We supply survey and inspection firms with aircraft that carry their own cameras and sensors. They ask for one heavy-lift type that travels in a van and works outdoors all year.

We need an electric hexacopter multirotor drone:

1. Size: 1600 mm between opposite motors.
2. Payload: 6 kg including its gimbal. It bolts to four M4 threads on a 60 mm square and may be 240 mm in diameter and 220 mm tall. It plugs into a 12-pole M16 socket and draws up to 5 A at pack voltage.
3. Flight time in hover, with a fifth of the charge left: one hour without payload, 20 minutes with the full payload.
4. Mass ready to fly, without payload: 12 kg at most.
5. Wind: holds its place in 12 m/s with the full payload.
6. Weather: showers, and -10 to +40 °C.
7. Picture quality: no more than half of the rotors' once-a-turn vibration may reach the camera.
8. Hard landing: a level drop of 80 mm with the full payload leaves no lasting damage, and the payload must not touch the ground.
9. Transport: packed for the van, its largest piece fits a case of 950 x 950 x 700 mm inside. Crews pack and rig it in the field with simple hand tools, and a mistake in rigging must be obvious.
10. Safety: the drives can be isolated without software while people handle the aircraft.
11. Volume and cost: 200 a year. This is a premium product. Reliability and flight time come before price, but tooling must suit that volume.

**Design reasoning**

## What the numbers ask for

I book 9.1 kg ready to fly. Metal skins could bring that to about 10.4 kg, so I size everything for 10.4 kg empty and, rounded up, 16.5 kg laden.

- **Hover:** 16.5 x 9.81 / 6 = 27 N a rotor laden, 17 N empty.
- **Reserve:** I want about twice the weight for gusts and climb, so about 53 N a rotor.
- **Arm:** 53 N at 800 mm gives 53 x 0.437 = 23 N·m at a joint 363 mm from the centre.
- **Landing:** the 80 mm drop, worked out under the legs.

## Choices that fix the layout

| Question | Rejected | Why it loses | Chosen |
|---|---|---|---|
| Frame | Tubes of 25 x 1.5 clamped between plates | At the root I = πr³t = 7,600 mm⁴ from 111 mm² of metal; a skin of 80 x 0.5 gives 98,700 from 125 mm². The plates would also need a rain cover | Closed shell body, tapered shell arms |
| Stowing | Arms that fold down | An arm reaches 491 mm past the joint, which is 454 mm above the floor | Plug-in arms |
| Propeller | 560 mm | Ideal hover power goes with 1/diameter: a third more | 742 mm, about 60 mm between discs |
| Battery | Two packs | 3.5 kg more gives about 57 minutes empty, still under the hour, and takes over half the payload | One 22.2 V, 30 Ah pack |

## Turning a 742 mm propeller without gears

The propeller needs 0.55 N·m in empty hover, about 0.93 laden and 1.8 at 53 N and 3000 rpm. A flat outrunner of 87 mm is rated at 1.0 N·m and peaks at 1.8, so it drives directly. At 170 rpm/V it gives 0.056 N·m/A, so the peak takes 32 A. At 3000 rpm the back-EMF is 3000 / 170 = 17.6 V, under the pack's 22.2 V; full thrust on a pack down to a fifth must still be tested. The controllers and the connectors in each arm's supply carry 60 A or more.

Two 6801 bearings carry the shaft. A clip under the lower one takes the lift, and a wave washer preloads both. A picked shim takes up the bearings' tolerances.

Each motor leans 3° outward. Upright, the blade would pass only about 5 mm above the thick root of its arm. Leaning, it has about 24 mm in which to flap.

The motor sinks into a cup at the arm's end. The speed controller sits below it on an aluminium plate that closes the cup, so its heat goes to the outside air.

## An arm that comes off but has no play

A spigot with an 8° taper seats on two lands of a socket. The lands are about 24 mm apart, so 23 N·m presses on each with about 1 kN. An M85 x 1.5 ring nut pulls the taper home, by fingers and then a hook spanner, and a set screw locks it. An O-ring keeps rain out.

A key pin sits 30° to one side for anticlockwise rotors and to the other for clockwise ones. An arm of the wrong hand goes in only when rolled by 60°, which nobody overlooks.

Catalogue propellers, all drilled on a 23 mm circle, would fit motors of either hand. So the clockwise ones, a special order, and their bells have their four screws on 27 mm. On a wrong motor the screws find no thread and stand 5.6 mm proud. One clamping plate has both sets of holes.

The arm tapers from 80 to 42 mm. At full thrust its highest bending stress is about 14 MPa, near 590 mm from the centre, so stiffness matters more than strength.

## Legs that bend, and where the load goes

Stiff struts that gave 1 mm would turn the drop into 1 + √(1 + 160) = 14 times the weight. Bowed tubes of 15 x 1.5 sag 9 mm under 16.5 kg, which gives 1 + √(1 + 160/9) = 5.33. Each foot then takes 5.33 x 40.5 = 216 N. At a lever of 357 mm that is 216 x 357 / 196 = 393 MPa, against a yield of about 500.

The legs rock in rubber bushes on two saddle beams under the belly. The saddles press on the belly right under the leg ribs, so the ribs take the landing. Screws run on through the floor into bridges that straddle the ribs, for landings on one skid, in which the far clamps pull. The pack stands over the inner ends of the same ribs.

## Keeping the camera still

The payload plate lies between rubber dampers on four hangers. Eight dampers of 10 N/mm give 80 N/mm. With 6 kg that is 18 Hz, against 34 to 35 Hz once a turn, so about 0.4 of the vertical vibration passes. Washers wider than the plate's holes catch it if the rubber fails.

On these black dampers a payload under about 5.5 kg would pass more than half, and one near 2 kg would resonate. So two softer sets of eight, not in the model yet, must lie in the box: blue ones of 5 N/mm for 3.5 to 5.5 kg, and yellow ones of 2.5 N/mm for 2 to 3.5 kg. A lighter aircraft also turns its rotors more slowly. At 3.5 kg the blue set gives 17 Hz against 31 Hz, so 1 / ((31/17)² - 1) = 0.43 passes; at 2 kg the yellow set gives 16 Hz against 29 Hz, so 0.44 passes. A card, also still to be made, must name the colour for each mass, so that a wrong set shows.

## Materials and processes at 200 a year

| Pieces | Material | Process | What it asks of the shape |
|---|---|---|---|
| Body and arm shells | Aluminium 5052, 0.5 mm | Drawn, trimmed, painted | Split in the plane of the arms, bonded over straps |
| Lid and its collar | PC | Vacuum-formed, routed | Shallow dome; lets satellite signals through |
| Arm ribs, leg ribs, payload plate | Aluminium 7075 | Laser-cut | Flat |
| Floor, belly, tray, rails, wall ribs | Phenolic laminate | Routed | Inside corners of cutter size |
| Sockets, spigots, rings, motor bases, tees | Aluminium 6061 | Turned, then drilled or milled | Round, few chuckings |
| Motor bells | Aluminium 7075 | Turned, milled | Fits cut in one chucking |
| Motor shafts | Stainless steel 420 | Turned, hardened, ground | Stock left on the fits |
| Saddles, caps, bridges | Aluminium 6061 | Milled | One outline, constant width |
| Leg arches, skids | Aluminium 7075 tube | Bent; sawn | Large bend radii |
| Motor seats, 1,200 a year | PA6-GF30 | Injection-moulded | Draft, straight pull |

Propellers, wound stators, magnet rings, bearings, pack, controllers, radios and dampers are bought.

## Power and signals through a metal shell

Two 8 AWG leads run from the pack to a round board with six outlets, the plus through a solid-state switch. A latching button under the belly works that switch without software. Each arm's supply pair and signal pair run on opposite sides of its rib, in braided sleeves that keep them off the cut edges. The aluminium skin blocks radio, so the satellite receiver stands under the PC lid and three antennas hang below the belly.

## Building and servicing

1. Bond floor, ribs, bridges, straps and rails into the lower shell, then close it with the upper one.
2. Bond on belly plate and saddles; bond and rivet the sockets. Fit the main switch before the legs, which hide one of its screws, then the video link and the payload mount.
3. Fit the other electronics, most of them through the 336 mm hatch. The 328 mm tray passes before the hatch seal goes on.
4. Build each arm, push on its plug by hand and in sight, slide it home and tighten the ring.
5. Fit propellers, connect the pack, close the lid.

To change the pack, undo three lid screws, two straps and one plug.

## Check against the brief

The model that follows still lacks the ring catch, the better pack, the softer dampers and the other changes I call for below. These, or for the pack the buyer's word on 44 minutes, hold up its release.

| Need | Verdict |
|---|---|
| 1600 mm | Met: 2 x 800 mm |
| 6 kg payload and its room | Met: 301 mm under the posts for 220, 270 mm between antennas for 240, M4 posts on 60 mm, and a 12-pole M16 socket rated 7 A for 5 |
| One hour empty | **Missed:** 666 Wh x 0.8 / 730 W = 44 minutes. An hour takes 730 / 0.8 = 913 Wh, so the 3.5 kg pack must reach 261 Wh/kg and still give 198 A; if none does, the buyer must say whether 44 minutes will do. The 730 W are calculated, so either time must still be flown |
| 20 minutes laden | To be tested: about 22 calculated, but 20.4 if the payload draws its full 5 A (111 W), which leaves hardly any margin without the better pack |
| 12 kg | 9.1 to 10.4 kg estimated; to be weighed |
| 12 m/s wind | To be tested; 318 N of thrust against 162 N of weight |
| Weather | To be tested: spray on joints, lid and motors, the pack at -10 °C, motors and controllers at +40 °C |
| Half the vibration | To be tested from 2 to 6 kg, each mass on its own dampers: 0.4 to 0.5 vertically by calculation, rocking still to be worked out; **missed** below about 2 kg without ballast |
| 80 mm drop | Legs hold by calculation with sliding feet, and about 30 mm stays under a 220 mm payload; to be tested |
| Transport case | Met: body with legs, 860 x 840 x 601 mm in 950 x 950 x 700 |
| Rigging | Met for the tools, hook spanner and hex keys, for a wrong arm, which sits rolled by 60°, and for a supplied propeller of the wrong hand, whose screws find no thread. **Missed** for a ring or lock screw left loose, which hardly shows. A catch that closes only on a tight ring, and shows red until then, must replace the lock screw; it must go by the ring's pull, as each taper stops its ring at another angle, and be tried on worn tapers too |
| Isolation | Met on the ground with the rotors at rest: the button cuts the plus lead to all six outlets without software |
| Cost | Not costed; quotes for the drawing dies and the seat mould must show whether they suit 200 a year |

Weak spots, all still open:

- A payload near 0.7 kg resonates even on the softest dampers, and one near 2 kg does if it is left on the black ones. In the 80 mm drop the softest may press flat and pass on a knock. So payloads under 2 kg need ballast up to that mass, and the hangers need rubber stops.
- The arms' lowest modes are estimated at 37 to 42 Hz, just above once a turn in laden hover. A laden climb crosses them, so the propellers are bought balanced, and each bell is balanced with its shaft and magnets. If the arms still shake in flight tests, they and their joints need more than (50/37)² = 1.8 times the stiffness to clear 3000 rpm.
- Laden hover uses 93% of the motor's rated torque. If the windings overheat at +40 °C, the motor needs a taller stator.
- A clockwise propeller straight from the catalogue, drilled on 23 mm, still fits the anticlockwise motors. So crews must get their spares from us, drilled on 27 mm, and the anticlockwise bells and propellers need a pattern of their own too, so that the mistake shows.
- All motors at peak draw 192 A, and payload and electronics about 6 A more, 198 A in all. A slow fuse of 150 A would carry that only for seconds, and a blown fuse drops the aircraft, so the pack has one of 200 A, which is also what the switch is rated for. Leads and switch must still be tested at that load.
- Skids that grip, or a landing on one skid, load legs and ribs far harder than a level, sliding one. Both cases must be worked out before release, and tubes or ribs thickened to suit.
- The stop button lies inside the ring of rotors and can't be reached while they turn. Until they stand still, only the pilot's motor-stop command cuts the drives, and that is software. So nobody may step between the arms before then, and the button must be pressed before anything else is touched. A separate radio stop that works the switch without software, and can't trip in flight, must be added.

design.py (build123d, millimetres) builds the pieces and their assembly, and ends with product, the parts list, where each made piece names the folder of its shop programs. Its other words: bodies: what moves as one, the first standing still; joins: how the copies of a body hold; joints: a tree, each at 0 in the pose drawn; cables: drawn only; order: each copy with the way it comes from, and how far; show: about six seconds of the product at work; in_place: wound, tied or threaded where it sits; yearly: how many are made in a year; spec: the ratings, loads, sizes and flows of such a product; drives: what moves each axis; tools: tool points with their payload; balances: it walks, flies, swims or balances. Part 1 of 3:

FILE: design.py
"""Hexacopter of 1600 mm with a shell body, six plug-in arms and direct-drive rotors. The nose points to -y."""

import functools
import math

from build123d import *


# ---- Layout. Heights count from the plane of the arms, except those of the landing gear.
MOTOR_R = 800
MOTOR_LEAN = 3  # outward, so that a blade that flaps down still clears the thick root of its arm
AXIS_Z = 454
ARM_ANGLES = range(0, 360, 60)
PROP_ANGLES = [90, 142, 39, 85, 151, 34]
SPINS = [1, -1, 1, -1, 1, -1]  # 1: anticlockwise from above
WALL, LID_WALL = 0.5, 1.0
THIN, PLATE, THICK = 1.0, 1.5, 2.0
BOND = 0.1  # glue line; a plate that is bonded by its edge has a fillet of epoxy on both sides
SEAM = 1.5 * BOND  # between two skins, whose trimmed edges are dressed on a flat plate
CLEAR, RIVET_HOLE = {3: 3.4, 4: 4.5}, 2.5  # clearance holes
NUT_HOLE, NUT_KNURL = 4.2, 0.08  # broaching nuts M3
THROUGH = 6  # length of a hole through a skin
CORNER_R = 2  # inside corners of routed plates

# ---- Body and lid
BELLY_R, SIDE_R, CROWN_ANGLE = 157, 105, 30
STUB_D, STUB_END, STUB_BLEND = 82, 358, 14
RECESS, JOGGLE_R = 2.5, 3.5
HATCH_D, HATCH_DRAFT, LIP_AT, LIP_ROLLS, LIP_Z = 336, 15, 180.5, (3, 3), 92  # the hatch's lip steps down to a flat ledge for the seal
HATCH_RING_D, HATCH_RING_HOLE, HATCH_RING_HOLE_R, HATCH_RING_STEP = 405, 20, 186, 10  # it closes the lip to a box
COLLAR_RADII, COLLAR_Z, COLLAR_WALL, COLLAR_DRAFT, COLLAR_ROLL, COLLAR_LEAD_IN = (158, 176), 84.5, 0.8, 3, 2.5, 4.5  # stiffens the lid and plugs into the seal
TRIM_WALL, TRIM_GRIP, BULB_D, BULB_SQUEEZE = 1, 4.5, 6, 2  # the seal: a channel over the hatch's edge, with a hollow bulb on its back
LID_D = 412
LID_SCREW_R, LID_SCREW_ANGLES = 187, (210, 330, 90)
RIVET_NUT_FLATS, RIVET_NUT_HOLE, RIVET_NUT_L, RIVET_NUT_THREAD = 6, 7, 10, 8
RIVET_NUT_HEAD = (9, RECESS - LID_WALL)  # the head, with its seal, is what the lid is clamped to
NUT_PLATE = (11, 20)
LID_WASHER = (5.5, 12, 1)  # the lid's holes are as wide, so that the seal centres it and the slanting screws start
STRAP_W, STRAP_T, STRAP_END, STRAP_SET = 12, 0.5, 336, 0.5  # seam straps: width, thickness, reach along the stubs, set-back from the skin

# ---- Inner frame
FLOOR_Z = WALL - SIDE_R
FLOOR_D, FLOOR_T, BELLY_D, BELLY_T = 306, 0.6, 308, 0.6  # the floor carries only the electronics
BAY_Z, BELLY_Z = FLOOR_Z + FLOOR_T, -SIDE_R - BELLY_T
HATCH_RING_Z = LIP_Z - 2 * WALL - BOND
SEAL_LEVEL = (LIP_Z + HATCH_RING_Z) / 2
RIB_POST, RIB_TOP, RIB_END, RIB_FORK, RIB_KNEE_R, RIB_CHORD = 212, (180, HATCH_RING_Z - BOND), (300, 34), (280, 22), 14, 7
RIB_TAB, RIB_TAB_R = 5, 0.5
SIDE_ANGLES, LEG_ANGLES = (0, 180), (60, 120, 240, 300)  # the ribs of the side arms, and those that stand on the legs and carry the pack
RIB_FOOT, LEG_RIB_T, LEG_RIB_FOOT, LEG_RIB_NOSE, NOSE_TAB_R = 140, 1.2, 106, 87, 95  # a tab in the tray keeps the nose upright
CHORD_Z = FLOOR_Z + RIB_CHORD
RIB_WINDOWS = [[(174, -95), (203, -48), (207, -83)], [(210, -44), (214, -78), (238, -44)],
               [(219, -36), (262, -30), (219, -5)], [(226, 0), (273, -23), (273, 23)], [(219, 5), (262, 30), (219, 36)], [(219, 43), (240, 43), (219, 72)]]
SIDE_RIB_WINDOWS = [[(147, -45.5), (196, -45.5), (165, -95), (154, CHORD_Z), (147, CHORD_Z)]]
LEG_RIB_WINDOWS = [[(97, -47), (113, CHORD_Z), (146, CHORD_Z)], [(106, -45.5), (196, -45.5), (165, -95), (154, CHORD_Z)]]
LADDER_R, LADDER_W, LADDER_FOOT, LADDER_WINDOW, LADDER_PITCH = 200, 42, 56, (28, 44), 54
LADDER_BEVEL = (30, 0.9)  # angle and depth of the bevel on which its foot is bonded
TRAY_D, TRAY_Z, TRAY_SCREW_R, TRAY_SCREW_ANGLES = 328, -37, 158, (30, 150, 210, 330)
RAIL_W, RAIL_HALF_ANGLE, RAIL_BOSS_D, RAIL_BLEND = 14, 60, 22, 8  # the bosses make up for the slots
LEDGE_Z = TRAY_Z - PLATE
TRAY_RIM, TRAY_BAR, TRAY_BAR_X, TRAY_WEB, TRAY_BLEND = 12, 28, 54, 12, 6  # a bar under each pad, and a web over each strap
TRAY_POST_WEB, TRAY_DECK_Y = 18, 114  # for the posts' grommets, and for the battery's socket

# ---- Arm joint: z runs outward along the arm from the end of the stub
RING_D, RING_W, RING_LIP, RING_PLAY = 88, 11, 2, 0.4  # its lip clears the arm's skin, and slides back over it
LUGS, LUG_R, LUG_BLEND, LUG_Z = 6, 3, 2.5, (4, 10)  # for the fingers or a hook spanner
LOCK, LOCK_Z = (2.5, 5), 7.5  # a set screw in one lug locks the ring on the spigot's flange
THREAD_D, THREAD_PITCH, NOSE_Z, NOSE_L, THREAD_LEAD_IN = 85, 1.5, 2 * BOND, 5.5, 0.9
THREAD_UNDER, THREAD_OVER = 0.12, 0.08  # the socket's thread is cut so much under size and the ring's over; their coats take up 0.07
TAPER_D, TAPER_ANGLE, TAPER_WALL = 80, 8, 0.8  # at the socket's mouth; the taper seats without play, and is too steep to stick
SLEEVE_D, SLEEVE_WALL = STUB_D - 2 * (WALL + 2 * BOND), 0.9
SOCKET_L, SOCKET_SLEEVE, SOCKET_RECESS, SOCKET_LIP, SOCKET_LIP_D = 29, 20, (-19, -2.8), 1, 68  # the recess parts the taper into two lands
ROOT_D = 80  # the arm's root is thinner than the stub, so that the ring slides back over it while the spigot is bonded
SPIGOT_SHOULDER, SHOULDER_GAP = 12, 0.4  # the arm's skin ends flush with a shoulder that lies past the ring
TAIL_D = ROOT_D - 2 * (WALL + 2 * BOND)
SPIGOT_NOSE, SPIGOT_TAIL, SPIGOT_BAND, SPIGOT_RELIEF = 25.5, 24, (-7, 4.6), (78, 10.8)
FLANGE_D, FLANGE_Z = 83.1, 6  # it stays clear of the socket's face
O_CORD, O_GROOVE_W = 1, 1.3
SEAL_Z, SEAL_DEPTH = -1.2, 0.82  # squeezed by 18%; it touches only for the last turn of the ring, well past the notch; O-ring, taper and thread are greased
KEY_PIN, KEY_PRESS, KEY_Z, KEY_TOP_R, NOTCH_W, NOTCH_Z = (3, 6), 0.03, 2.3, 41.4, 3.1, 0.6  # the key enters its notch before the thread starts
KEY_TURN = 30  # the key lies so far to one side of the bottom for an anticlockwise rotor, and to the other for a clockwise one
STUB_RIVET_Z, ARM_RIVET_Z, RIVET = -15, 18.5, (2.4, 1.7)  # underneath; solid, and squeezed through the open mouth, so that a stub's tails stay 0.7 clear of the spigot
SOCKET_BULKHEAD_Z = SOCKET_LIP - SOCKET_L
COUPLER, COUPLER_TAIL, COUPLER_NOSE, COUPLER_PLUG, COUPLER_FACE_Z, COUPLER_PINS = (11, 22), 6, 10, 24, -12, 11  # XT90 with two signal pins
COUPLER_FLANGE, COUPLER_PITCH, COUPLER_PLAY = (15, 40, 2), 32, 0.3

# ---- Arm and cup
ARM_ROOT, ARM_SLEEVE = STUB_END + SPIGOT_SHOULDER + SHOULDER_GAP, 18
ARM_ROWS = [(440, 73), (490, 62), (540, 53), (590, 46), (660, 42)]  # radius from the centre, diameter
CUP_D, CUP_TOP, CUP_SIDE_R, CUP_KNEE, CUP_CORNER_R, CUP_BLEND = 108, 29, 78, 16, 16, 7
CUP_MOUTH, CUP_RIM_R = 93, 2.5
CUP_HOLE, ARM_DRAIN, ARM_DRAIN_X = 54, 3, 388
ARM_STRAP_W, ARM_STRAP_T, ARM_STRAP_X = 10, 0.3, STUB_END + SPIGOT_TAIL + 2  # behind each seam
ARM_STRAP_NECK_R, ARM_STRAP_CUP_R, ARM_STRAP_SWEEP = 7.5, 53.1, (152.5, 0.5)  # the angles between which it follows the cup
ARM_STRAP_BENDS = [(409, 39, 400), (510, 27.5, 2500), (613, 19.7, 1300)]  # corners of its outer face: x, y, radius

# ---- Motor seat, brace and heat plate
SEAT_TOP, SEAT_WEB, SEAT_WALL, SEAT_BORE, SEAT_D, SEAT_DRAFT, SEAT_HOLE = 5, 2, 1.3, 55, 82, 2, 22
MOTOR_Z = SEAT_TOP + THIN
BRACE_HUB, BRACE_R, BRACE_FAN, BRACE_TONGUE, BRACE_BLEND, BRACE_WINDOW = 50, 53.1, 55, (62, 36.3), 9, (14, 36, 36)
SEAT_SET, SEAT_WINDOW, SEAT_WINDOW_R = WALL + BOND, 18, 24
LIMITER_D, LIMITER_FLANGE = 6, (9, 0.8)  # sleeves through seat and brace, so that the motor's screws clamp only metal
BOSS_R, BOSS_D, BOSS_H, BOSS_HOLE, BOSS_ANGLES = 31, 6, 8, 2.3, (90, 210, 330)
HEAT_PLATE_D, HEAT_PLATE_T, DRAIN_D, DRAIN_R = 70, WALL, 5, 19
ESC, ESC_PLUG_X, ESC_PLUG_H = (44, 22, 12), 16, 12
SUPPLY_PLUG, PHASE_PLUG = (18, 8), (17, 6)

# ---- Motor: 8108 outrunner, 36 slots and 42 poles
MOTOR_D, MOTOR_PCD, MOTOR_SCREW_ANGLES = 87, 36, (45, 135, 225, 315)  # 4 x M4 on 36
BEARING, JOURNAL_PLAY, HOUSING_PRESS = (12, 21, 5), 0.02, 0.01  # 6801, pressed into the base (K7); the shaft slides in (f6), so that no pressing goes through the balls
BEARING_SPLIT, SHIM = (14.9, 15.5), (12, 15, 0.5)  # the shim is picked for each motor, so that the wave washer sits at WAVE_GAP within 0.05
WAVE_WASHER, WAVE_GAP = (12.1, 14.8, 0.8), 0.6  # it draws the clip up against the lower bearing, as the lift does, and preloads both
BASE_FLANGE, BASE_COLLAR_D, BASE_TUBE_D, BASE_SHOULDER_D, BASE_TOP = 5, 27.5, 25, 19, 26
BASE_WAIST_D, BASE_LUG_W, BASE_BLEND = 28, 8, 5.5  # the flange is a cross, with a lug for each screw
STATOR_D, STATOR_Z, STATOR_H, STATOR_YOKE, SLOTS, TOOTH_W, COIL = 81, 16, 8, (27, 30), 36, 2.6, (8.2, 5, 13)
FLUX_BORE, FLUX_Z, POLES, MAGNET, AIR_GAP = 84.6, 13, 42, (5, 9), 0.4
BELL_Z, BELL_RIM_Z, BELL_TOP, BELL_CROWN, BELL_HUB_D = 28, 30, 32, 34, 34
SPOKES, SPOKE_W, WINDOW_RADII, WINDOW_CORNER = 9, 3.6, (19, 40.5), 2.2
SHAFT_SEAT_D, SHAFT_PRESS, SHAFT_HEAD, SHAFT_BORE, SHAFT_END = 14, 0.03, (17, 1.5), 8, 2
CLIP = (10, 20, 1.2)  # DIN 6799
PILOT_D, PILOT_PLAY = 10, 0.04
PROP_HOLES = {1: (23, 0), -1: (27, 45)}  # 4 x M3 by spin: pitch circle and first angle; a propeller of the wrong hand finds no thread

# ---- Propeller, 29 x 9.5 inch; a catalogue part in carbon, sold balanced; the clockwise one is drilled to order
PROP_Z, HUB_D, HUB_H, BLADE_EDGE, PROP_PLATE_D, PROP_PLATE_T = 36, 38, 4.4, 0.9, 35, 2
BLADE = [  # radius, trailing edge, leading edge, pitch angle, height of the chord on the blade's axis, thickness
    (-20, -15, 15, 0, 0.25, 3.9), (24, -15, 15, 0, 0.25, 3.9), (36, -16, 17, 4, 1.5, 4.4), (56, -27, 26, 14, 4, 4.3), (80, -31, 31, 18, 4, 4.1),
    (110, -29, 32, 17, 3.5, 3.7), (170, -24, 30, 14, 3.5, 3.1), (240, -21, 26, 11, 4.5, 2.6), (310, -19, 19, 9, 5.5, 2.1),
    (350, -19, 12, 7, 7, 1.8), (365, -17, 3, 7, 9, 1.5), (371, -13, -5, 7, 10, 1.3)]

SKID_X, SKID_Z, SKID_D, SKID_L, SKID_WALL, CAP_D, CAP_BORE, CAP_L = 420, 9.5, 16, 836, 0.6, 18, 15.6, 16
LEG_Y, LEG_R, LEG_SPLAY = 153, 276, 8
LEG_D, LEG_WALL = 15, 1.5
ARCH_R = 160  # the bends between the legs and the straight middle of their arch
TEE_D, TEE_TOP, TEE_FLOOR, TEE_SCREW_Z, LEG_PLAY = 20, 30, 11, 22, 0.15
TEE_EYE = SKID_D + 0.25
CLAMP_R, CLAMP_W, CLAMP_T, CLAMP_PITCH, CLAMP_SEAT = 125, 40, 8, 32, 19  # four clamps, each under a leg rib
SADDLE_H, SADDLE_WINDOW, SADDLE_HOLES, SADDLE_SLOTS = 12, 8.5, (56.5, 68, 79.5), (24, 27)  # holes from the middle; length and pitch of three slots
CAP_WALL, CAP_EAR, CLAMP_FILLET, BRIDGE_H, BRIDGE_SPAN = 2.5, 5, 4.5, 10, 24
BUSH_SQUEEZE, BUSH_FLANGE = 0.3, (22, 2)  # the rubber is squeezed by 13% when cap and saddle meet
LEG_Z = AXIS_Z + BELLY_Z - SADDLE_H

# ---- Payload mount
DAMPER, DAMPER_FOOT, DAMPER_NECK, DAMPER_PITCH = (18, 12), 15, 12, 90  # the plate lies between two at each corner, so the rubber is only pressed
HANGER, HANGER_STUD = (8, 2 * DAMPER[1] + THICK), 10
HANGER_WASHER = (4.3, 18, 1.5)  # one at each end; the lower is wider than the plate's hole, and catches it if the rubber fails
HANGER_Z = BELLY_Z - SADDLE_H - HANGER_WASHER[2]
PAYLOAD_BAR, PAYLOAD_TIE, PAYLOAD_BLEND, PAYLOAD_PITCH, PAYLOAD_POST = 24, 12, 5, 60, (7, 20)  # 4 x M4 on a 60 square, on posts that reach below the hangers
PAYLOAD_Z = HANGER_Z - DAMPER[1] - THICK

# ---- Electrics
BATTERY, BELT, BELT_Y = (120, 217, 65), (20, 1.2), 55
BATTERY_PAD, BATTERY_PAD_X = (15, 200, 2), 47.5  # the pack stands on two, over the noses of the leg ribs
TRAY_TOP = TRAY_Z + PLATE
BATTERY_Z = TRAY_TOP + BATTERY_PAD[2]
MAIN_PLUG, MAIN_AT, MAIN_PINS = (30, 12, 24), (-12, 138), 12  # AS150U, lying on the tray
MAIN_FLANGE, MAIN_PITCH = (10, 44, 1.5), 34
BOARD_D, BOARD_T, BOARD_Y, BOARD_POST, BOARD_HOLE, BOARD_SCREW_R, BOARD_SCREW_ANGLES = 96, 1.6, 52, 8, 3.2, 41, (30, 150, 270)
BOARD_Z = BAY_Z + BOARD_POST
OUTLET_R, OUTLET_PINS, OUTLET_PIN_D, XT60 = 36, 7.2, 2.7, (16, 8.2)
OUTLET_LUG_X, OUTLET_LUGS, OUTLET_SLOT = 6, 13.5, (1.7, 0.6)  # the two mounting lugs of an XT60PW
FEED_PADS, FEED_HOLE = ((-9, 17), (9, 17)), 5  # plus, minus
HEADER_R, HEADER_ANGLES, PAYLOAD_HEADER = 38, (210, 330), (0, -29)  # 5 V, 12 V, and the payload's supply
SWITCH, SWITCH_AT, SWITCH_LEAD_Z, SWITCH_PITCH, SWITCH_PORTS = (16, 36, 42), (-9, 123), 33, 24, [(0, -8), (0, 8)]
PANEL_THREAD, PANEL_HOLE, PANEL_NUT = (16, 1, 10), 16.2, (19, 2.5)  # M16 x 1, for the stop button and the payload's socket
BUTTON, BUTTON_AT, PAYLOAD_SOCKET, PAYLOAD_SOCKET_AT = (18, 2, 24), (24, 136), (20, 9, 14), (0, -136)  # head across and high, length inside
PORT, PORT_DEPTH, PLUG_H, PLUG_GRIP = (8, 4), 4, 7, 0.04  # keyed signal plugs
AUTOPILOT, AUTOPILOT_AT, PAD_T = (39, 58, 17), (0, -48), 3
AUTOPILOT_PORTS = [(x, y) for x in (11, -11) for y in range(-20, 21, 8)] + [(0, -20)]
VIDEO, VIDEO_AT, VIDEO_SCREWS, VIDEO_PORTS = (48, 68, 21), (92, -44), (38, 58), [(14, -26), (14, -18), (0, -26)]
DATA, DATA_AT = (28, 52, 12), (-94, -46)
RECEIVER, RECEIVER_AT = (18, 40, 10), (-66, -46)
RADIO_PORT = (0, -12)
ANTENNAS, ANTENNA, ANTENNA_HOLE = [(135, 38), (-138, 22), (-116, 78)], (10, 78), 6.5  # at the belly's rim, clear of a payload 260 across
LEAD_8, LEAD_14, LEAD_16, SIGNAL, BEND = 6.3, 3.5, 2.5, 2, 3.5  # diameters by gauge; bend radius in diameters
POWER_Z, SIGNAL_Z, LOCAL_Z = -66, -54, -72  # levels at which the leads cross the bay
GNSS, GNSS_AT, GNSS_PORT, GNSS_STUDS = (54, 14), (-104, 0), (1, 16), [(0, 0), (20, 0)]  # two studs keep the compass's heading
POST_D, POST_L, POST_TAP, POST_HOLE = 6, 202, 8, 11
GROMMET = (9, 12, 1.5)  # groove, flanges, and their thickness
BREATHER, BREATHER_HOLE, BREATHERS = (28, 0.3), 20, [(98, 42), (-98, 42)]  # the barometer follows the outside air within 0.1 s; they drain the bay too
TIE, RIB_TIE_R, RIB_TIE_Z, POST_TIE_Z = (4, 1), 184, -42, 50
RIB_RUN, COMMAND_Z = [(RIB_TIE_R - 28, RIB_TIE_Z - 13), (RIB_TIE_R - 8, RIB_TIE_Z), (RIB_TIE_R + 8, RIB_TIE_Z)], 9  # an arm's leads along their rib; the command's level in the stub
SUPPLY_BRAID, COMMAND_BRAID, BRAID_WALL, BRAID_SETBACK = 8.4, 3.2, 0.4, 9  # sleeves that keep those leads off the rib's cut edges
SUPPLY_LANE, COMMAND_LANE = (LEG_RIB_T + SUPPLY_BRAID) / 2, -(LEG_RIB_T + COMMAND_BRAID) / 2


def sin(angle):
    return math.sin(math.radians(angle))


def cos(angle):
    return math.cos(math.radians(angle))


def tan(angle):
    return math.tan(math.radians(angle))


def polar(radius, angle, centre=(0, 0)):
    return (centre[0] + radius * cos(angle), centre[1] + radius * sin(angle))


def corners(width, length, centre=(0, 0)):
    return [(centre[0] + i * width / 2, centre[1] + j * length / 2) for i in (-1, 1) for j in (-1, 1)]


def on_crown(radius, angle):
    """A point at that radius from the crown's centre, so many degrees off the vertical."""
    return Vector(radius * sin(angle), CROWN_Z + radius * cos(angle))


CROWN_R = BELLY_R / sin(CROWN_ANGLE) + SIDE_R
CROWN_Z = (SIDE_R - CROWN_R) * cos(CROWN_ANGLE)
CUP_FLAT_R = CUP_D / 2 - CUP_SIDE_R + (CUP_SIDE_R - CUP_CORNER_R) * cos(CUP_KNEE)
CUP_CORNER_Z = (CUP_CORNER_R - CUP_SIDE_R) * sin(CUP_KNEE)
CUP_BOTTOM = CUP_CORNER_Z - CUP_CORNER_R
ON_BASE = (Align.CENTER, Align.CENTER, Align.MIN)
UNDER = (Align.CENTER, Align.CENTER, Align.MAX)
FLIP = Rot(180, 0, 0)
POST_ENDS = (FLIP, Pos(0, 0, POST_L))
JOINT = Pos(STUB_END, 0, 0) * Rot(0, 90, 0)
LID_SCREWS = [Rot(0, 0, a) * Pos(0, 0, CROWN_Z) * Rot(0, math.degrees(math.asin(LID_SCREW_R / CROWN_R)), 0) * Pos(0, 0, CROWN_R) for a in LID_SCREW_ANGLES]
RADIALS = [Rot(0, 0, a) * Pos(STUB_D / 2, 0, 0) * Rot(0, 90, 0) for a in (-KEY_TURN, KEY_TURN)]
SLEEVE_HOLES = [Rot(0, 0, a) * Pos(STUB_D / 2, 0, 0) * Rot(0, 90, 0) for a in (-2 * KEY_TURN, 0, 2 * KEY_TURN)]  # two of them meet the skin's, whichever way the key is turned
STUB_RIVETS = [JOINT * Pos(0, 0, STUB_RIVET_Z) * place for place in RADIALS]
TAIL_HOLES = [place * Pos(0, 0, (ROOT_D - STUB_D) / 2) for place in SLEEVE_HOLES]
ARM_RIVETS = [JOINT * Pos(0, 0, ARM_RIVET_Z) * place * Pos(0, 0, (ROOT_D - STUB_D) / 2) for place in RADIALS]
KEY = Pos(0, 0, KEY_Z) * Rot(0, 90, 0)
LOCK_AT = Pos(0, 0, LOCK_Z) * Rot(0, 90, 0)
MOTOR = Pos(MOTOR_R, 0, 0) * Rot(0, MOTOR_LEAN, 0)
ARM_DRAIN_AT = Pos(ARM_DRAIN_X, 0, -ROOT_D / 2) * FLIP
LEGS = [Pos(i * SKID_X, j * LEG_Y, 0) * Rot(0, 0, 90 + 90 * i + i * j * LEG_SPLAY) for i in (1, -1) for j in (1, -1)]  # x points inward
CLAMP_X, CLAMP_Y = polar(CLAMP_R, LEG_ANGLES[0])
CLAMP_SPOTS, HANGERS = corners(2 * CLAMP_X, 2 * CLAMP_Y), corners(2 * CLAMP_X, DAMPER_PITCH)
CLAMP_SCREWS = [(x, y + side * CLAMP_PITCH / 2) for x, y in CLAMP_SPOTS for side in (1, -1)]
BOARD_SCREWS = [polar(BOARD_SCREW_R, a, (0, BOARD_Y)) for a in BOARD_SCREW_ANGLES]
SWITCH_SCREWS = [(SWITCH_AT[0], SWITCH_AT[1] + side * SWITCH_PITCH / 2) for side in (-1, 1)]
MAIN_SCREWS = [(MAIN_AT[0] - MAIN_PLUG[0] / 2, MAIN_AT[1] + side * MAIN_PITCH / 2) for side in (-1, 1)]
POSTS = [(GNSS_AT[0] + x, GNSS_AT[1] + y) for x, y in GNSS_STUDS]
FLOOR_HOLES = {  # through floor plate, shell and belly plate, by diameter
    CLEAR[3]: BOARD_SCREWS + CLAMP_SCREWS + corners(*VIDEO_SCREWS, VIDEO_AT) + SWITCH_SCREWS + POSTS,
    BREATHER_HOLE: BREATHERS,
    ANTENNA_HOLE: ANTENNAS,
    PANEL_HOLE: [BUTTON_AT, PAYLOAD_SOCKET_AT]}


# ---- Skins


CONE_UP, CONE_IN = Vector(polar(1, 90 - HATCH_DRAFT)), Vector(polar(1, 180 - HATCH_DRAFT))  # along the hatch's lip, and off it toward the axis
LIP_ANGLE = math.degrees(math.asin(LIP_AT / (CROWN_R - RECESS - LIP_ROLLS[0])))
LIP_TOP = on_crown(CROWN_R - RECESS - LIP_ROLLS[0], LIP_ANGLE) + CONE_IN * LIP_ROLLS[0]
BULB_R = (HATCH_D - TRIM_WALL - BULB_D) / 2


def on_cone(offset, z):
    """The point at height z on the cone that lies so far inward of the hatch's lip."""
    start = LIP_TOP + CONE_IN * offset
    return start + CONE_UP * (z - start.Y) / CONE_UP.Y


def hull(half, inset, stub_end):
    """The upper (1) or lower (-1) half of the body with its stubs, the recess for the lid and the hatch's lip, so far under its outer face."""
    side, roll_r, hollow_r, flange_r = SIDE_R - inset, CROWN_R - JOGGLE_R, CROWN_R - RECESS + JOGGLE_R, CROWN_R - RECESS - inset
    run = math.degrees(math.acos((roll_r**2 + hollow_r**2 - (2 * JOGGLE_R) ** 2) / (2 * roll_r * hollow_r)))
    roll, hollow = on_crown(roll_r, CROWN_ANGLE), on_crown(hollow_r, CROWN_ANGLE - run)
    knee, step, foot = on_crown(CROWN_R - inset, CROWN_ANGLE), roll + (hollow - roll).normalized() * (JOGGLE_R - inset), on_crown(flange_r, CROWN_ANGLE - run)
    heel = on_cone(LIP_ROLLS[1], LIP_Z + LIP_ROLLS[1])
    lip = [on_crown(flange_r, LIP_ANGLE), LIP_TOP - CONE_IN * inset, heel - CONE_IN * (LIP_ROLLS[1] + inset), (heel.X, LIP_Z - inset)]
    with BuildPart() as form:
        with BuildSketch(Plane.XZ.rotated((0, 0, 30))):
            with BuildLine():
                Polyline(lip[3], (0, LIP_Z - inset), (0, -side), (BELLY_R, -side))
                ThreePointArc((BELLY_R, -side), (BELLY_R + side, 0), knee)
                RadiusArc(knee, step, inset - JOGGLE_R)
                RadiusArc(step, foot, JOGGLE_R + inset)
                RadiusArc(foot, lip[0], -flange_r)
                RadiusArc(lip[0], lip[1], inset - LIP_ROLLS[0])
                Line(lip[1], lip[2])
                RadiusArc(lip[2], lip[3], LIP_ROLLS[1] + inset)
            make_face()
        revolve(axis=Axis.Z)
        with PolarLocations((BELLY_R + stub_end) / 2, len(ARM_ANGLES)):
            Cylinder(STUB_D / 2 - inset, stub_end - BELLY_R, rotation=(0, 90, 0))
        fillet(form.edges(Select.LAST).filter_by(GeomType.BSPLINE), STUB_BLEND + inset)
        split(bisect_by=Plane.XY, keep=Keep.TOP if half > 0 else Keep.BOTTOM)
    return form.part


def shell_half(half):
    with BuildPart() as shell:
        add(hull(half, 0, STUB_END))
        add(hull(half, WALL, STUB_END + 12), mode=Mode.SUBTRACT)
        Box(3 * STUB_END, 3 * STUB_END, SEAM, mode=Mode.SUBTRACT)  # the seam is filled and painted over
    return shell.part


def make_lower_shell():
    with BuildPart() as shell:
        add(shell_half(-1))
        with Locations(*[Rot(0, 0, a) * place for a in ARM_ANGLES for place in STUB_RIVETS]):
            Cylinder(RIVET_HOLE / 2, THROUGH, mode=Mode.SUBTRACT)
        for d, spots in FLOOR_HOLES.items():
            with Locations(*[(x, y, FLOOR_Z) for x, y in spots]):
                Cylinder(d / 2, THROUGH, mode=Mode.SUBTRACT)
    return shell.part


def make_upper_shell():
    with BuildPart() as shell:
        add(shell_half(1))
        Cylinder(HATCH_D / 2, 2 * SIDE_R, align=ON_BASE, mode=Mode.SUBTRACT)
        with Locations(*LID_SCREWS):
            Cylinder(RIVET_NUT_HOLE / 2, 4 * RECESS, mode=Mode.SUBTRACT)
    return shell.part


def make_lid():
    with BuildPart() as lid:
        with BuildSketch(Plane.XZ):
            with Locations((0, CROWN_Z)):
                Circle(CROWN_R)
                Circle(CROWN_R - LID_WALL, mode=Mode.SUBTRACT)
            Rectangle(LID_D / 2, CROWN_R, align=(Align.MIN, Align.MIN), mode=Mode.INTERSECT)
        revolve(axis=Axis.Z)
        with Locations(*LID_SCREWS):
            Cylinder(LID_WASHER[0] / 2, THROUGH, mode=Mode.SUBTRACT)
    return lid.part


def under_collar(inset, radius):
    """The section, out to that radius, of all that lies under the collar's upper face and so far below it."""
    floor, skirt = COLLAR_Z + COLLAR_WALL - inset, BULB_R - BULB_D / 2 + BULB_SQUEEZE - COLLAR_WALL + inset
    with BuildSketch() as section:
        with Locations((0, CROWN_Z)):
            Circle(CROWN_R - LID_WALL - BOND - inset)
        Rectangle(radius, CROWN_R, align=(Align.MIN, Align.MIN), mode=Mode.INTERSECT)
        foot, head = ((skirt + (z - SEAL_LEVEL) * tan(COLLAR_DRAFT), z) for z in (floor, CROWN_R))
        Polygon((0, floor), foot, head, (0, CROWN_R), align=None, mode=Mode.SUBTRACT)
        fillet(section.vertices().sort_by(Axis.Y)[-1], COLLAR_ROLL + COLLAR_WALL - inset)
        fillet(section.vertices().sort_by_distance(foot)[0], COLLAR_LEAD_IN - COLLAR_WALL + inset)
    return section.sketch


def make_lid_collar():
    """Bonded under the lid. Its skirt squeezes the seal outward, evenly all round, so that nothing lifts the lid between its screws.
    The lid pushes on with about 25 N, and is prised up by its rim."""
    inner, outer = COLLAR_RADII
    with BuildPart() as collar:
        with BuildSketch(Plane.XZ):
            add(under_collar(0, outer))
            add(under_collar(COLLAR_WALL, outer + 1), mode=Mode.SUBTRACT)
            Rectangle(2 * inner, 2 * CROWN_R, mode=Mode.SUBTRACT)
        revolve(axis=Axis.Z)
    return collar.part


def make_lid_seal():
    """Edge trim, butted and bonded to a ring, which stays on the hatch and covers its cut edges.
    Drawn free; the collar squeezes its bulb by a third. The bulb is a tube with a wall of 1, and is drawn solid."""
    edge = LIP_Z - HATCH_RING_Z
    with BuildPart() as seal:
        with BuildSketch(Plane.XZ):
            with Locations((HATCH_D / 2 - TRIM_WALL, SEAL_LEVEL)):
                Rectangle(TRIM_WALL + TRIM_GRIP, edge + 2 * TRIM_WALL, align=(Align.MIN, Align.CENTER))
            with Locations((BULB_R, SEAL_LEVEL)):
                Circle(BULB_D / 2)
            with Locations((HATCH_D / 2, SEAL_LEVEL)):
                Rectangle(TRIM_GRIP, edge, align=(Align.MIN, Align.CENTER), mode=Mode.SUBTRACT)
        revolve(axis=Axis.Z)
    return seal.part


def make_hatch_ring():
    """Bonded under the ledge and to the crown, it ties the heads of the ribs together round the hatch."""
    with BuildPart() as ring:
        with BuildSketch():
            Circle(HATCH_RING_D / 2)
            Circle(HATCH_D / 2, mode=Mode.SUBTRACT)
            with Locations(*[polar(HATCH_RING_HOLE_R, a) for a in range(0, 360, HATCH_RING_STEP) if a not in ARM_ANGLES]):
                Circle(HATCH_RING_HOLE / 2, mode=Mode.SUBTRACT)
        extrude(amount=WALL)
    return ring.part


def make_nut_plate():
    """Bonded under the lid's flange; its hexagon keeps a rivet nut from turning."""
    with BuildPart() as plate:
        with BuildSketch():
            RectangleRounded(*NUT_PLATE, CORNER_R)
            RegularPolygon(RIVET_NUT_FLATS / 2, 6, major_radius=False, rotation=30, mode=Mode.SUBTRACT)
        extrude(amount=PLATE)
    return plate.part


def seam_line():
    """The seam strap's outer face between two stubs: half the stub's width, radius of the side, radius of the blend, and the angle of the blend's centre off the stub."""
    inset = WALL + STRAP_SET
    half, side, blend = STUB_D / 2 - inset, BELLY_R + SIDE_R - inset, STUB_BLEND + inset
    return half, side, blend, math.degrees(math.asin((half + blend) / (side + blend)))


def make_seam_strap():
    half, side, blend, angle = seam_line()
    with BuildPart() as strap:
        with BuildSketch():
            with BuildLine():
                for t in (0, STRAP_T):
                    Line((STRAP_END, half - t), ((side + blend) * cos(angle), half - t))
                    RadiusArc(((side + blend) * cos(angle), half - t), polar(side - t, angle), blend + t)
                    RadiusArc(polar(side - t, angle), polar(side - t, 30), t - side)
                Line((STRAP_END, half), (STRAP_END, half - STRAP_T))
                mirror(about=Plane.XZ.rotated((0, 0, 30)))
            make_face()
        extrude(amount=STRAP_W / 2, both=True)
    return strap.part


@functools.cache
def arm_form(inset, root):
    """The arm with its cup, so far under its outer face, from root outward."""
    rows = [(x, d / 2 - inset) for x, d in [(ARM_ROOT + ARM_SLEEVE, ROOT_D), *ARM_ROWS]]
    side, corner, top = CUP_SIDE_R - inset, CUP_CORNER_R - inset, CUP_TOP - inset
    rim = (CUP_D / 2 - CUP_SIDE_R + math.sqrt(side**2 - top**2), top)
    knee, flat = polar(corner, -CUP_KNEE, (CUP_FLAT_R, CUP_CORNER_Z)), (CUP_FLAT_R, CUP_BOTTOM + inset)
    with BuildPart() as form:
        with BuildSketch(Plane.XZ):
            with BuildLine():
                Polyline(rows[-1], (MOTOR_R, rows[-1][1]), (MOTOR_R, 0), (root, 0), (root, rows[0][1]), rows[0])
                Spline(*rows, tangents=((1, 0), (1, 0)))
            make_face()
        revolve(axis=Axis.X)
        with BuildSketch(Plane(MOTOR * Plane.XZ.location)):
            with BuildLine() as cup:
                Polyline(rim, (0, top), (0, flat[1]), flat)
                RadiusArc(flat, knee, -corner)
                RadiusArc(knee, rim, -side)
                fillet(cup.vertices().sort_by_distance(rim)[0], CUP_RIM_R - inset)
            make_face()
        revolve(axis=Axis(MOTOR))
        fillet([e for e in form.edges(Select.LAST).filter_by(GeomType.BSPLINE) if e.center().X > ARM_ROWS[-1][0]], CUP_BLEND + inset)
    return form.part


def arm_half(half):
    """The upper (1) or lower (-1) skin of an arm. The two are bonded over a strap on each side, and the seam is filled and painted over."""
    with BuildPart() as shell:
        add(arm_form(0, ARM_ROOT))
        add(arm_form(WALL, ARM_ROOT - 2), mode=Mode.SUBTRACT)
        split(bisect_by=Plane.XY.offset(half * SEAM / 2), keep=Keep.TOP if half > 0 else Keep.BOTTOM)
    return shell.part


def make_upper_arm_shell():
    with BuildPart() as shell:
        add(arm_half(1))
        with Locations(MOTOR * Pos(0, 0, CUP_TOP)):
            Cylinder(CUP_MOUTH / 2, THROUGH, mode=Mode.SUBTRACT)
    return shell.part


def make_lower_arm_shell():
    with BuildPart() as shell:
        add(arm_half(-1))
        with Locations(MOTOR * Pos(0, 0, CUP_BOTTOM)):
            Cylinder(CUP_HOLE / 2, THROUGH, mode=Mode.SUBTRACT)
            with Locations(*[polar(BOSS_R, a) for a in BOSS_ANGLES]):
                Cylinder(CLEAR[3] / 2, THROUGH, mode=Mode.SUBTRACT)
        with Locations(*ARM_RIVETS):
            Cylinder(RIVET_HOLE / 2, THROUGH, mode=Mode.SUBTRACT)
        with Locations(ARM_DRAIN_AT):
            Cylinder(ARM_DRAIN / 2, THROUGH, mode=Mode.SUBTRACT)
    return shell.part


def arm_strap_line():
    """The outer face of an arm's strap, from the spigot's tail, round the neck, to the far side of the cup."""
    start, end = (Vector(polar(ARM_STRAP_CUP_R, a, (MOTOR_R, 0))) for a in ARM_STRAP_SWEEP)
    y = ARM_STRAP_BENDS[-1][1]
    bends = [*ARM_STRAP_BENDS, (start.X + (start.Y - y) * tan(ARM_STRAP_SWEEP[0]), y, ARM_STRAP_NECK_R)]
    with BuildLine() as line:
        FilletPolyline((ARM_STRAP_X, bends[0][1]), *[bend[:2] for bend in bends], start, radius=[bend[2] for bend in bends])
        ThreePointArc(start, (MOTOR_R, ARM_STRAP_CUP_R), end)
    return line.wire()


def make_arm_strap():
    """It laps both skins by 5 on a bed of epoxy paste, and takes up what their pressing and trimming stray."""
    with BuildPart() as strap:
        with BuildSketch():
            with BuildLine():
                offset(arm_strap_line(), ARM_STRAP_T, side=Side.RIGHT, closed=True)
            make_face()
        extrude(amount=ARM_STRAP_W / 2, both=True)
    return strap.part


# ---- Flat plates


def make_floor_plate():
    with BuildPart() as plate:
        with BuildSketch():
            Circle(FLOOR_D / 2)
            for angles, foot, thick in ((SIDE_ANGLES, RIB_FOOT, THIN), (LEG_ANGLES, LEG_RIB_FOOT, LEG_RIB_T)):  # slots for the ribs
                with Locations(*[Rot(0, 0, a) * Pos(FLOOR_D / 2, 0) for a in angles]):
                    SlotCenterToCenter(FLOOR_D - 2 * foot, thick + 2 * BOND, mode=Mode.SUBTRACT)
            for d, spots in FLOOR_HOLES.items():
                with Locations(*spots):
                    Circle(d / 2, mode=Mode.SUBTRACT)
        extrude(amount=FLOOR_T)
    return plate.part


def make_belly_plate():
    with BuildPart() as plate:
        with BuildSketch():
            Circle(BELLY_D / 2)
            for d, spots in FLOOR_HOLES.items():
                with Locations(*spots):
                    Circle(d / 2, mode=Mode.SUBTRACT)
        extrude(amount=BELLY_T)
    return plate.part


def truss(thick, foot, nose, windows):
    """A rib that runs from the floor into a stub, to take the arm's bending past the blend. x is the radius, y the height."""
    inset, (end, tip), (fork, throat), (head, top) = WALL + BOND, RIB_END, RIB_FORK, RIB_TOP
    tab0, tab1, ledge = TRAY_SCREW_R - RIB_TAB / 2, TRAY_SCREW_R + RIB_TAB / 2, TRAY_SCREW_R - RAIL_BOSS_D / 2 - CORNER_R
    hollows, knee, roots = [(fork, -throat), (fork, throat), (RIB_POST, 64), (ledge, LEDGE_Z)], (RIB_POST, LEDGE_Z), [(tab1, LEDGE_Z), (tab0, LEDGE_Z)]
    with BuildPart() as rib:
        with BuildSketch() as sketch:
            SlotCenterToCenter(2 * BELLY_R, 2 * (SIDE_R - inset))
            with Locations((0, CROWN_Z)):
                Circle(CROWN_R - RECESS - inset, mode=Mode.INTERSECT)
            Rectangle(STUB_END, STUB_D - 2 * inset, align=(Align.MIN, Align.CENTER))
            fillet(sketch.vertices().filter_by(lambda v: BELLY_R + SIDE_R / 2 < v.X < end and abs(v.Y) < STUB_D / 2), STUB_BLEND + inset)
            Polygon((foot, -SIDE_R), (end, -SIDE_R), (end, -tip), *hollows[:2], (end, tip), (end, top), (head, top), (head, top - 5), hollows[2], knee,
                    roots[0], (tab1, TRAY_Z), (tab0, TRAY_Z), roots[1], hollows[3], (ledge - PLATE, TRAY_Z),
                    (nose, TRAY_Z), (nose, TRAY_Z - RIB_CHORD), (foot, CHORD_Z), align=None, mode=Mode.INTERSECT)
            for spots, radius in ((hollows, CORNER_R), ([knee], RIB_KNEE_R), (roots, RIB_TAB_R)):
                fillet([sketch.vertices().sort_by_distance(spot)[0] for spot in spots], radius)
            for spots in windows + RIB_WINDOWS:
                with BuildSketch(mode=Mode.SUBTRACT) as window:
                    Polygon(*spots, align=None)
                    fillet(window.vertices(), CORNER_R)
        extrude(amount=thick)
    return rib.part


def make_arm_rib():
    return truss(THIN, RIB_FOOT, RIB_FOOT, SIDE_RIB_WINDOWS)


def make_leg_rib():
    """Its foot stands on a leg's clamp, and its nose reaches under the pack."""
    with BuildPart() as rib:
        add(truss(LEG_RIB_T, LEG_RIB_FOOT, LEG_RIB_NOSE, LEG_RIB_WINDOWS))
        with BuildSketch():
            with Locations((NOSE_TAB_R, TRAY_Z)):
                RectangleRounded(RIB_TAB, 2 * (PLATE - BOND), RIB_TAB_R)
        extrude(amount=LEG_RIB_T)
    return rib.part


def make_wall_rib():
    """A ladder that stands between two stubs, from the lower shell to the hatch ring."""
    radii, flare = [math.hypot(LADDER_R - LADDER_BEVEL[1] + BOND, y) for y in (0, LADDER_FOOT / 2)], (LADDER_FOOT - LADDER_W) / 2
    top, (middle, bottom) = RIB_TOP[1], [-math.sqrt(FLOOR_Z**2 - (r - BELLY_R) ** 2) for r in radii]
    with BuildPart() as rib:
        with BuildSketch():
            with BuildLine():
                Line((-LADDER_FOOT / 2, top), (LADDER_FOOT / 2, top))
                ThreePointArc((-LADDER_FOOT / 2, bottom), (0, middle), (LADDER_FOOT / 2, bottom))
                for end, corner in ((1, top), (-1, bottom)):
                    for s in (1, -1):
                        toe, waist = (s * LADDER_FOOT / 2, corner - end * 6), (s * LADDER_W / 2, corner - end * (6 + flare))
                        Line((s * LADDER_FOOT / 2, corner), toe)
                        RadiusArc(toe, waist, -s * end * flare)
                        Line(waist, (s * LADDER_W / 2, 0))
            make_face()
            with GridLocations(0, LADDER_PITCH, 1, 3):
                RectangleRounded(*LADDER_WINDOW, CORNER_R, mode=Mode.SUBTRACT)
        extrude(amount=THIN)
        outer = rib.faces().sort_by(Axis.Z)[-1]
        chamfer(outer.edges().sort_by(Axis.Y)[0], LADDER_BEVEL[1] * tan(LADDER_BEVEL[0]), LADDER_BEVEL[1], reference=outer)
    return rib.part


def make_tray_rail():
    with BuildPart() as rail:
        with BuildSketch() as sketch:
            with BuildLine() as path:
                CenterArc((0, 0), TRAY_SCREW_R, -RAIL_HALF_ANGLE, 2 * RAIL_HALF_ANGLE)
            SlotArc(path.edge(), RAIL_W)
            with PolarLocations(TRAY_SCREW_R, 3, -RAIL_HALF_ANGLE, 3 * RAIL_HALF_ANGLE):
                Circle(RAIL_BOSS_D / 2)
                fillet(sketch.vertices().filter_by(lambda v: abs(abs(math.hypot(v.X, v.Y) - TRAY_SCREW_R) - RAIL_W / 2) < 0.01), RAIL_BLEND)
                SlotCenterToCenter(RIB_TAB + 2 * RIB_TAB_R, LEG_RIB_T + 2 * BOND, mode=Mode.SUBTRACT)  # for the tabs of the ribs
            with Locations(*[polar(TRAY_SCREW_R, a) for a in TRAY_SCREW_ANGLES if cos(a) > 0]):
                Circle(NUT_HOLE / 2, mode=Mode.SUBTRACT)
        extrude(amount=PLATE)
    return rail.part


def make_battery_tray():
    with BuildPart() as tray:
        with BuildSketch():
            Circle(TRAY_D / 2)
            with BuildSketch(mode=Mode.SUBTRACT) as windows:
                Circle(TRAY_D / 2 - TRAY_RIM)
                with GridLocations(2 * TRAY_BAR_X, 0, 2, 1):
                    Rectangle(TRAY_BAR, TRAY_D, mode=Mode.SUBTRACT)
                with GridLocations(0, 2 * BELT_Y, 1, 2):
                    Rectangle(TRAY_D, TRAY_WEB, mode=Mode.SUBTRACT)
                with Locations((-TRAY_BAR_X, 0)):
                    Rectangle(TRAY_D / 2, TRAY_POST_WEB, align=(Align.MAX, Align.CENTER), mode=Mode.SUBTRACT)
                with Locations((0, TRAY_DECK_Y)):
                    Rectangle(2 * TRAY_BAR_X, TRAY_D / 2, align=(Align.CENTER, Align.MIN), mode=Mode.SUBTRACT)
                fillet(windows.vertices().filter_by(lambda v: abs(v.Y) > 1), TRAY_BLEND)
            with Locations(*corners(BATTERY[0] + 4, 2 * BELT_Y)):  # slots for the straps
                SlotCenterToCenter(BELT[0] + 2, 4, rotation=90, mode=Mode.SUBTRACT)
            with Locations(*[Rot(0, 0, a) * Pos(NOSE_TAB_R, 0) for a in LEG_ANGLES]):  # and for the tabs of the leg ribs
                SlotCenterToCenter(RIB_TAB + 2 * RIB_TAB_R, LEG_RIB_T + 2 * BOND, mode=Mode.SUBTRACT)
            with Locations(*[polar(TRAY_SCREW_R, a) for a in TRAY_SCREW_ANGLES]):
                Circle(CLEAR[3] / 2, mode=Mode.SUBTRACT)
            with Locations(*MAIN_SCREWS):
                Circle(NUT_HOLE / 2, mode=Mode.SUBTRACT)
            with Locations(*POSTS):
                Circle(GROMMET[0] / 2, mode=Mode.SUBTRACT)
        extrude(amount=PLATE)
    return tray.part


def make_payload_plate():
    """Two bowed bars from hanger to hanger, and two ties between them."""
    with BuildPart() as plate:
        with BuildSketch() as sketch:
            Rectangle(PAYLOAD_PITCH + PAYLOAD_TIE, PAYLOAD_PITCH + PAYLOAD_BAR)
            for post, hanger in zip(corners(PAYLOAD_PITCH, PAYLOAD_PITCH), HANGERS):
                SlotCenterPoint((Vector(post) + Vector(hanger)) / 2, hanger, PAYLOAD_BAR)
            Rectangle(PAYLOAD_PITCH - PAYLOAD_TIE, PAYLOAD_PITCH - PAYLOAD_BAR, mode=Mode.SUBTRACT)
            fillet(sketch.vertices().filter_by(lambda v: abs(v.Y) < PAYLOAD_PITCH / 2 and abs(abs(abs(v.X) - PAYLOAD_PITCH / 2) - PAYLOAD_TIE / 2) < 0.01), PAYLOAD_BLEND)
            for spots, d in ((HANGERS, DAMPER_NECK), (corners(PAYLOAD_PITCH, PAYLOAD_PITCH), CLEAR[4])):
                with Locations(*spots):
                    Circle(d / 2, mode=Mode.SUBTRACT)
        extrude(amount=THICK)
    return plate.part


def make_socket_bulkhead():
    """It carries the arm's outlet, and shuts the body when the arm is off."""
    with BuildPart() as plate:
        with BuildSketch():
            Circle(BULKHEAD_SEAT_D / 2 - BOND)
            RectangleRounded(COUPLER[0] + 2 * COUPLER_PLAY, COUPLER[1] + 2 * COUPLER_PLAY, CORNER_R, mode=Mode.SUBTRACT)
            with GridLocations(0, COUPLER_PITCH, 1, 2):
                Circle(NUT_HOLE / 2, mode=Mode.SUBTRACT)
        extrude(amount=PLATE)
    return plate.part


def make_motor_brace():
    """It lies under the motor and is bonded to the cup and the arm's neck, which it keeps round."""
    (reach, width), fan, (window_w, window_l, window_x) = BRACE_TONGUE, polar(BRACE_R, 180 - BRACE_FAN), BRACE_WINDOW
    with BuildPart() as brace:
        with BuildSketch() as sketch:
            Circle(BRACE_R)
            Polygon((0, BRACE_HUB / 2), fan, (-reach, fan[1]), (-reach, -fan[1]), (fan[0], -fan[1]), (0, -BRACE_HUB / 2), align=None, mode=Mode.INTERSECT)
            Rectangle(reach, width, align=(Align.MAX, Align.CENTER))
            Circle(BRACE_HUB / 2)
            fillet(sketch.vertices().filter_by(lambda v: -reach < v.X < fan[0] and abs(abs(v.Y) - width / 2) < 0.01), BRACE_BLEND)
            fillet(sketch.vertices().filter_by(lambda v: fan[0] + 1 < v.X < 1 and abs(v.Y) > width / 2), CORNER_R)
            Circle(SEAT_HOLE / 2, mode=Mode.SUBTRACT)
            with Locations(*[polar(MOTOR_PCD / 2, a) for a in MOTOR_SCREW_ANGLES]):
                Circle(LIMITER_D / 2 + BOND, mode=Mode.SUBTRACT)
            with Locations((-window_x, 0)):  # for the motor's cooling air
                SlotOverall(window_l, window_w, rotation=90, mode=Mode.SUBTRACT)
        extrude(amount=THIN)
    return brace.part


# ---- Turned pieces. A profile is its outside and its inside from below, as (diameter, z) or (diameter, z, chamfer).


def taper(z, under=0):
    """The diameter of the arm joint's taper at z, or so far under it."""
    return TAPER_D + 2 * (z - NOSE_L) * tan(TAPER_ANGLE) - 2 * under


def grooved(d, groove):
    root, (start, end) = groove
    return (d, start), (root, start), (root, end), (d, end)


SLEEVE_BORE, FLANGE_END, RING_RELIEF_D, RING_LIP_D = SLEEVE_D - 2 * SLEEVE_WALL, RING_W - RING_LIP, THREAD_D + 0.4, ROOT_D + 2 * RING_PLAY
OUTLET_Z = SOCKET_BULKHEAD_Z + PLATE
BULKHEAD_SEAT_D, SPIGOT_BAND_D = taper(OUTLET_Z), taper(SPIGOT_BAND[0], TAPER_WALL)

SEAL_GROOVE, TAIL_BORE = (taper(SEAL_Z, SEAL_DEPTH), (SEAL_Z - O_GROOVE_W / 2, SEAL_Z + O_GROOVE_W / 2)), TAIL_D - 2 * SLEEVE_WALL
BASE_FLANGE_TOP, BELL_SPIGOT_D, HEAD_Z, SHOULDER_Z = MOTOR_Z + BASE_FLANGE, FLUX_BORE - 0.06, PROP_Z - SHAFT_HEAD[1], BASE_TOP + WAVE_GAP
JOURNAL_D, HOUSING_D = BEARING[0] - JOURNAL_PLAY, BEARING[1] - HOUSING_PRESS
PRESS_D, PILOT_FIT_D, SHAFT_TOP = SHAFT_SEAT_D + SHAFT_PRESS, PILOT_D - PILOT_PLAY, PROP_Z + HUB_H + PROP_PLATE_T - 0.4
CLIP_TOP = MOTOR_Z - SHIM[2]
CLIP_ENDS = (CLIP_TOP - CLIP[2], CLIP_TOP + 0.1)

SOCKET = ([(taper(OUTLET_Z, -TAPER_WALL), -SOCKET_L, 0.3), *((taper(z, -TAPER_WALL), z) for z in (OUTLET_Z, -SOCKET_SLEEVE)),
           (SLEEVE_D, -SOCKET_SLEEVE, 0.4), (SLEEVE_D, NOSE_Z), (THREAD_D, NOSE_Z), (THREAD_D, NOSE_L, THREAD_LEAD_IN)],
          [(SOCKET_LIP_D, -SOCKET_L), (SOCKET_LIP_D, SOCKET_BULKHEAD_Z), (BULKHEAD_SEAT_D, SOCKET_BULKHEAD_Z), (BULKHEAD_SEAT_D, OUTLET_Z),
           (taper(SOCKET_RECESS[0]), SOCKET_RECESS[0]), *((SLEEVE_BORE, z) for z in SOCKET_RECESS), (taper(SOCKET_RECESS[1]), SOCKET_RECESS[1]), (TAPER_D, NOSE_L, 0.4)])
SPIGOT = ([(taper(-SPIGOT_NOSE), -SPIGOT_NOSE, 0.3), (taper(SEAL_GROOVE[1][0]), SEAL_GROOVE[1][0]), *((SEAL_GROOVE[0], z) for z in SEAL_GROOVE[1]),
           *((taper(z), z) for z in (SEAL_GROOVE[1][1], FLANGE_Z)), (FLANGE_D, FLANGE_Z), (FLANGE_D, FLANGE_END), (ROOT_D, FLANGE_END),
           (ROOT_D, SPIGOT_SHOULDER), (TAIL_D, SPIGOT_SHOULDER), (TAIL_D, SPIGOT_TAIL, 0.3)],
          [(taper(-SPIGOT_NOSE, TAPER_WALL), -SPIGOT_NOSE), *((SPIGOT_BAND_D, z) for z in SPIGOT_BAND), (SPIGOT_RELIEF[0], SPIGOT_BAND[1]), SPIGOT_RELIEF,
           (TAIL_BORE, SPIGOT_RELIEF[1]), (TAIL_BORE, SPIGOT_TAIL, 0.3)])
RING = ([(RING_D, 0, 0.6), (RING_D, RING_W, 0.8)],
        [(THREAD_D, 0, 0.3), (THREAD_D, FLANGE_Z), (RING_RELIEF_D, FLANGE_Z), (RING_RELIEF_D, FLANGE_END), (RING_LIP_D, FLANGE_END, 0.3), (RING_LIP_D, RING_W)])
BASE = ([(BASE_WAIST_D, MOTOR_Z), (BASE_WAIST_D, BASE_FLANGE_TOP), (BASE_COLLAR_D, BASE_FLANGE_TOP), (BASE_COLLAR_D, STATOR_Z), (BASE_TUBE_D, STATOR_Z), (BASE_TUBE_D, BASE_TOP, 0.5)],
        [(HOUSING_D, MOTOR_Z, 0.3), (HOUSING_D, MOTOR_Z + BEARING[2]), (BASE_SHOULDER_D, MOTOR_Z + BEARING[2]),
         (BASE_SHOULDER_D, BASE_TOP - BEARING[2]), (HOUSING_D, BASE_TOP - BEARING[2]), (HOUSING_D, BASE_TOP, 0.3)])
BELL = ([(BELL_SPIGOT_D, BELL_Z, 0.3), (BELL_SPIGOT_D, BELL_RIM_Z), (MOTOR_D, BELL_RIM_Z), (MOTOR_D, BELL_TOP, 0.5), (2 * WINDOW_RADII[1] + 1, BELL_TOP),
         (BELL_HUB_D, BELL_CROWN), (BELL_HUB_D, PROP_Z, 0.3)],
        [(SHAFT_SEAT_D, BELL_Z), (SHAFT_SEAT_D, HEAD_Z, 0.3), (SHAFT_HEAD[0] + 0.5, HEAD_Z), (SHAFT_HEAD[0] + 0.5, PROP_Z)])
SHAFT = ([(JOURNAL_D, SHAFT_END, 0.5), *grooved(JOURNAL_D, (CLIP[0], CLIP_ENDS)), (JOURNAL_D, SHOULDER_Z),
          (PRESS_D, SHOULDER_Z, 0.2), (PRESS_D, HEAD_Z), (SHAFT_HEAD[0], HEAD_Z), (SHAFT_HEAD[0], PROP_Z), (PILOT_FIT_D, PROP_Z), (PILOT_FIT_D, SHAFT_TOP, 0.5)],
         [(SHAFT_BORE, SHAFT_END), (SHAFT_BORE, SHAFT_TOP)])
TEE = ([(TEE_D, -SKID_Z, 0.5), (TEE_D, TEE_TOP, 1)],
       [(0, -SKID_Z), (0, TEE_FLOOR), (LEG_D + LEG_PLAY, TEE_FLOOR), (LEG_D + LEG_PLAY, TEE_TOP, 0.5)])


def turned(outside, inside):
    with BuildSketch() as section:
        Polygon(*[(d / 2, z) for d, z, *_ in outside + inside[::-1]], align=None)
        for d, z, size in [corner for corner in outside + inside if len(corner) == 3]:
            chamfer(section.vertices().sort_by_distance((d / 2, z))[0], size)
    return section.sketch


def make_arm_socket():
    """Bonded in a stub. Its nose has the M85 x 1.5 thread for the ring and the notch for the key."""
    with BuildPart() as socket:
        with BuildSketch(Plane.XZ):
            add(turned(*SOCKET))
        revolve(axis=Axis.Z)
        with Locations((TAPER_D / 2, 0, NOTCH_Z)):
            Box(THREAD_D - TAPER_D + 4, NOTCH_W, NOSE_L, align=ON_BASE, mode=Mode.SUBTRACT)
        with Locations(*[Pos(0, 0, STUB_RIVET_Z) * place for place in SLEEVE_HOLES]):
            Cylinder(RIVET_HOLE / 2, THROUGH, mode=Mode.SUBTRACT)
    return socket.part


def make_arm_spigot():
    """Bonded in an arm while the ring is parked back on the skin; the glue is wiped off the shoulder, the ring slid home, and the rivets make it captive.
    The ring pushes on its flange, and draws its taper tight into both lands of the socket."""
    with BuildPart() as spigot:
        with BuildSketch(Plane.XZ):
            add(turned(*SPIGOT))
        revolve(axis=Axis.Z)
        with Locations(KEY * Pos(0, 0, TAPER_D / 2)):
            Cylinder((KEY_PIN[0] - KEY_PRESS) / 2, 8, mode=Mode.SUBTRACT)
        with Locations(*[Pos(0, 0, ARM_RIVET_Z) * place for place in TAIL_HOLES]):
            Cylinder(RIVET_HOLE / 2, THROUGH, mode=Mode.SUBTRACT)
    return spigot.part


def ring_grip():
    """The ring's outline through its lugs."""
    with BuildSketch() as grip:
        Circle(RING_D / 2)
        with PolarLocations(RING_D / 2, LUGS):
            Circle(LUG_R)
        fillet(grip.vertices().filter_by(lambda v: abs(math.hypot(v.X, v.Y) - RING_D / 2) < 0.01), LUG_BLEND)
    return grip.sketch


def make_joint_ring():
    """A union nut, M85 x 1.5, with a relief before its lip."""
    with BuildPart() as ring:
        with BuildSketch(Plane.XZ):
            add(turned(*RING))
        revolve(axis=Axis.Z)
        with BuildSketch(Plane.XY.offset(LUG_Z[0])):
            add(ring_grip())
            Circle(RING_D / 2 - 1, mode=Mode.SUBTRACT)
        extrude(amount=LUG_Z[1] - LUG_Z[0])
        with Locations(LOCK_AT * Pos(0, 0, RING_D / 2)):
            Cylinder(LOCK[0] / 2, 2 * LUG_R, mode=Mode.SUBTRACT)
    return ring.part


def base_cross():
    """The outline of the motor base's flange."""
    with BuildSketch() as cross:
        Circle(BASE_WAIST_D / 2)
        for angle in MOTOR_SCREW_ANGLES[:2]:
            SlotCenterToCenter(MOTOR_PCD, BASE_LUG_W, rotation=angle)
        fillet(cross.vertices().filter_by(lambda v: abs(math.hypot(v.X, v.Y) - BASE_WAIST_D / 2) < 0.01 and min(abs(v.X), abs(v.Y)) > 1), BASE_BLEND)
    return cross.sketch


def make_motor_base():
    with BuildPart() as base:
        with BuildSketch(Plane.XZ):
            add(turned(*BASE))
        revolve(axis=Axis.Z)
        with BuildSketch(Plane.XY.offset(MOTOR_Z)):
            add(base_cross())
            Circle(BASE_TUBE_D / 2, mode=Mode.SUBTRACT)
        extrude(amount=BASE_FLANGE)
        with Locations(*[(*polar(MOTOR_PCD / 2, a), MOTOR_Z) for a in MOTOR_SCREW_ANGLES]):
            Cylinder(4 / 2, BASE_FLANGE, align=ON_BASE, mode=Mode.SUBTRACT)
    return base.part
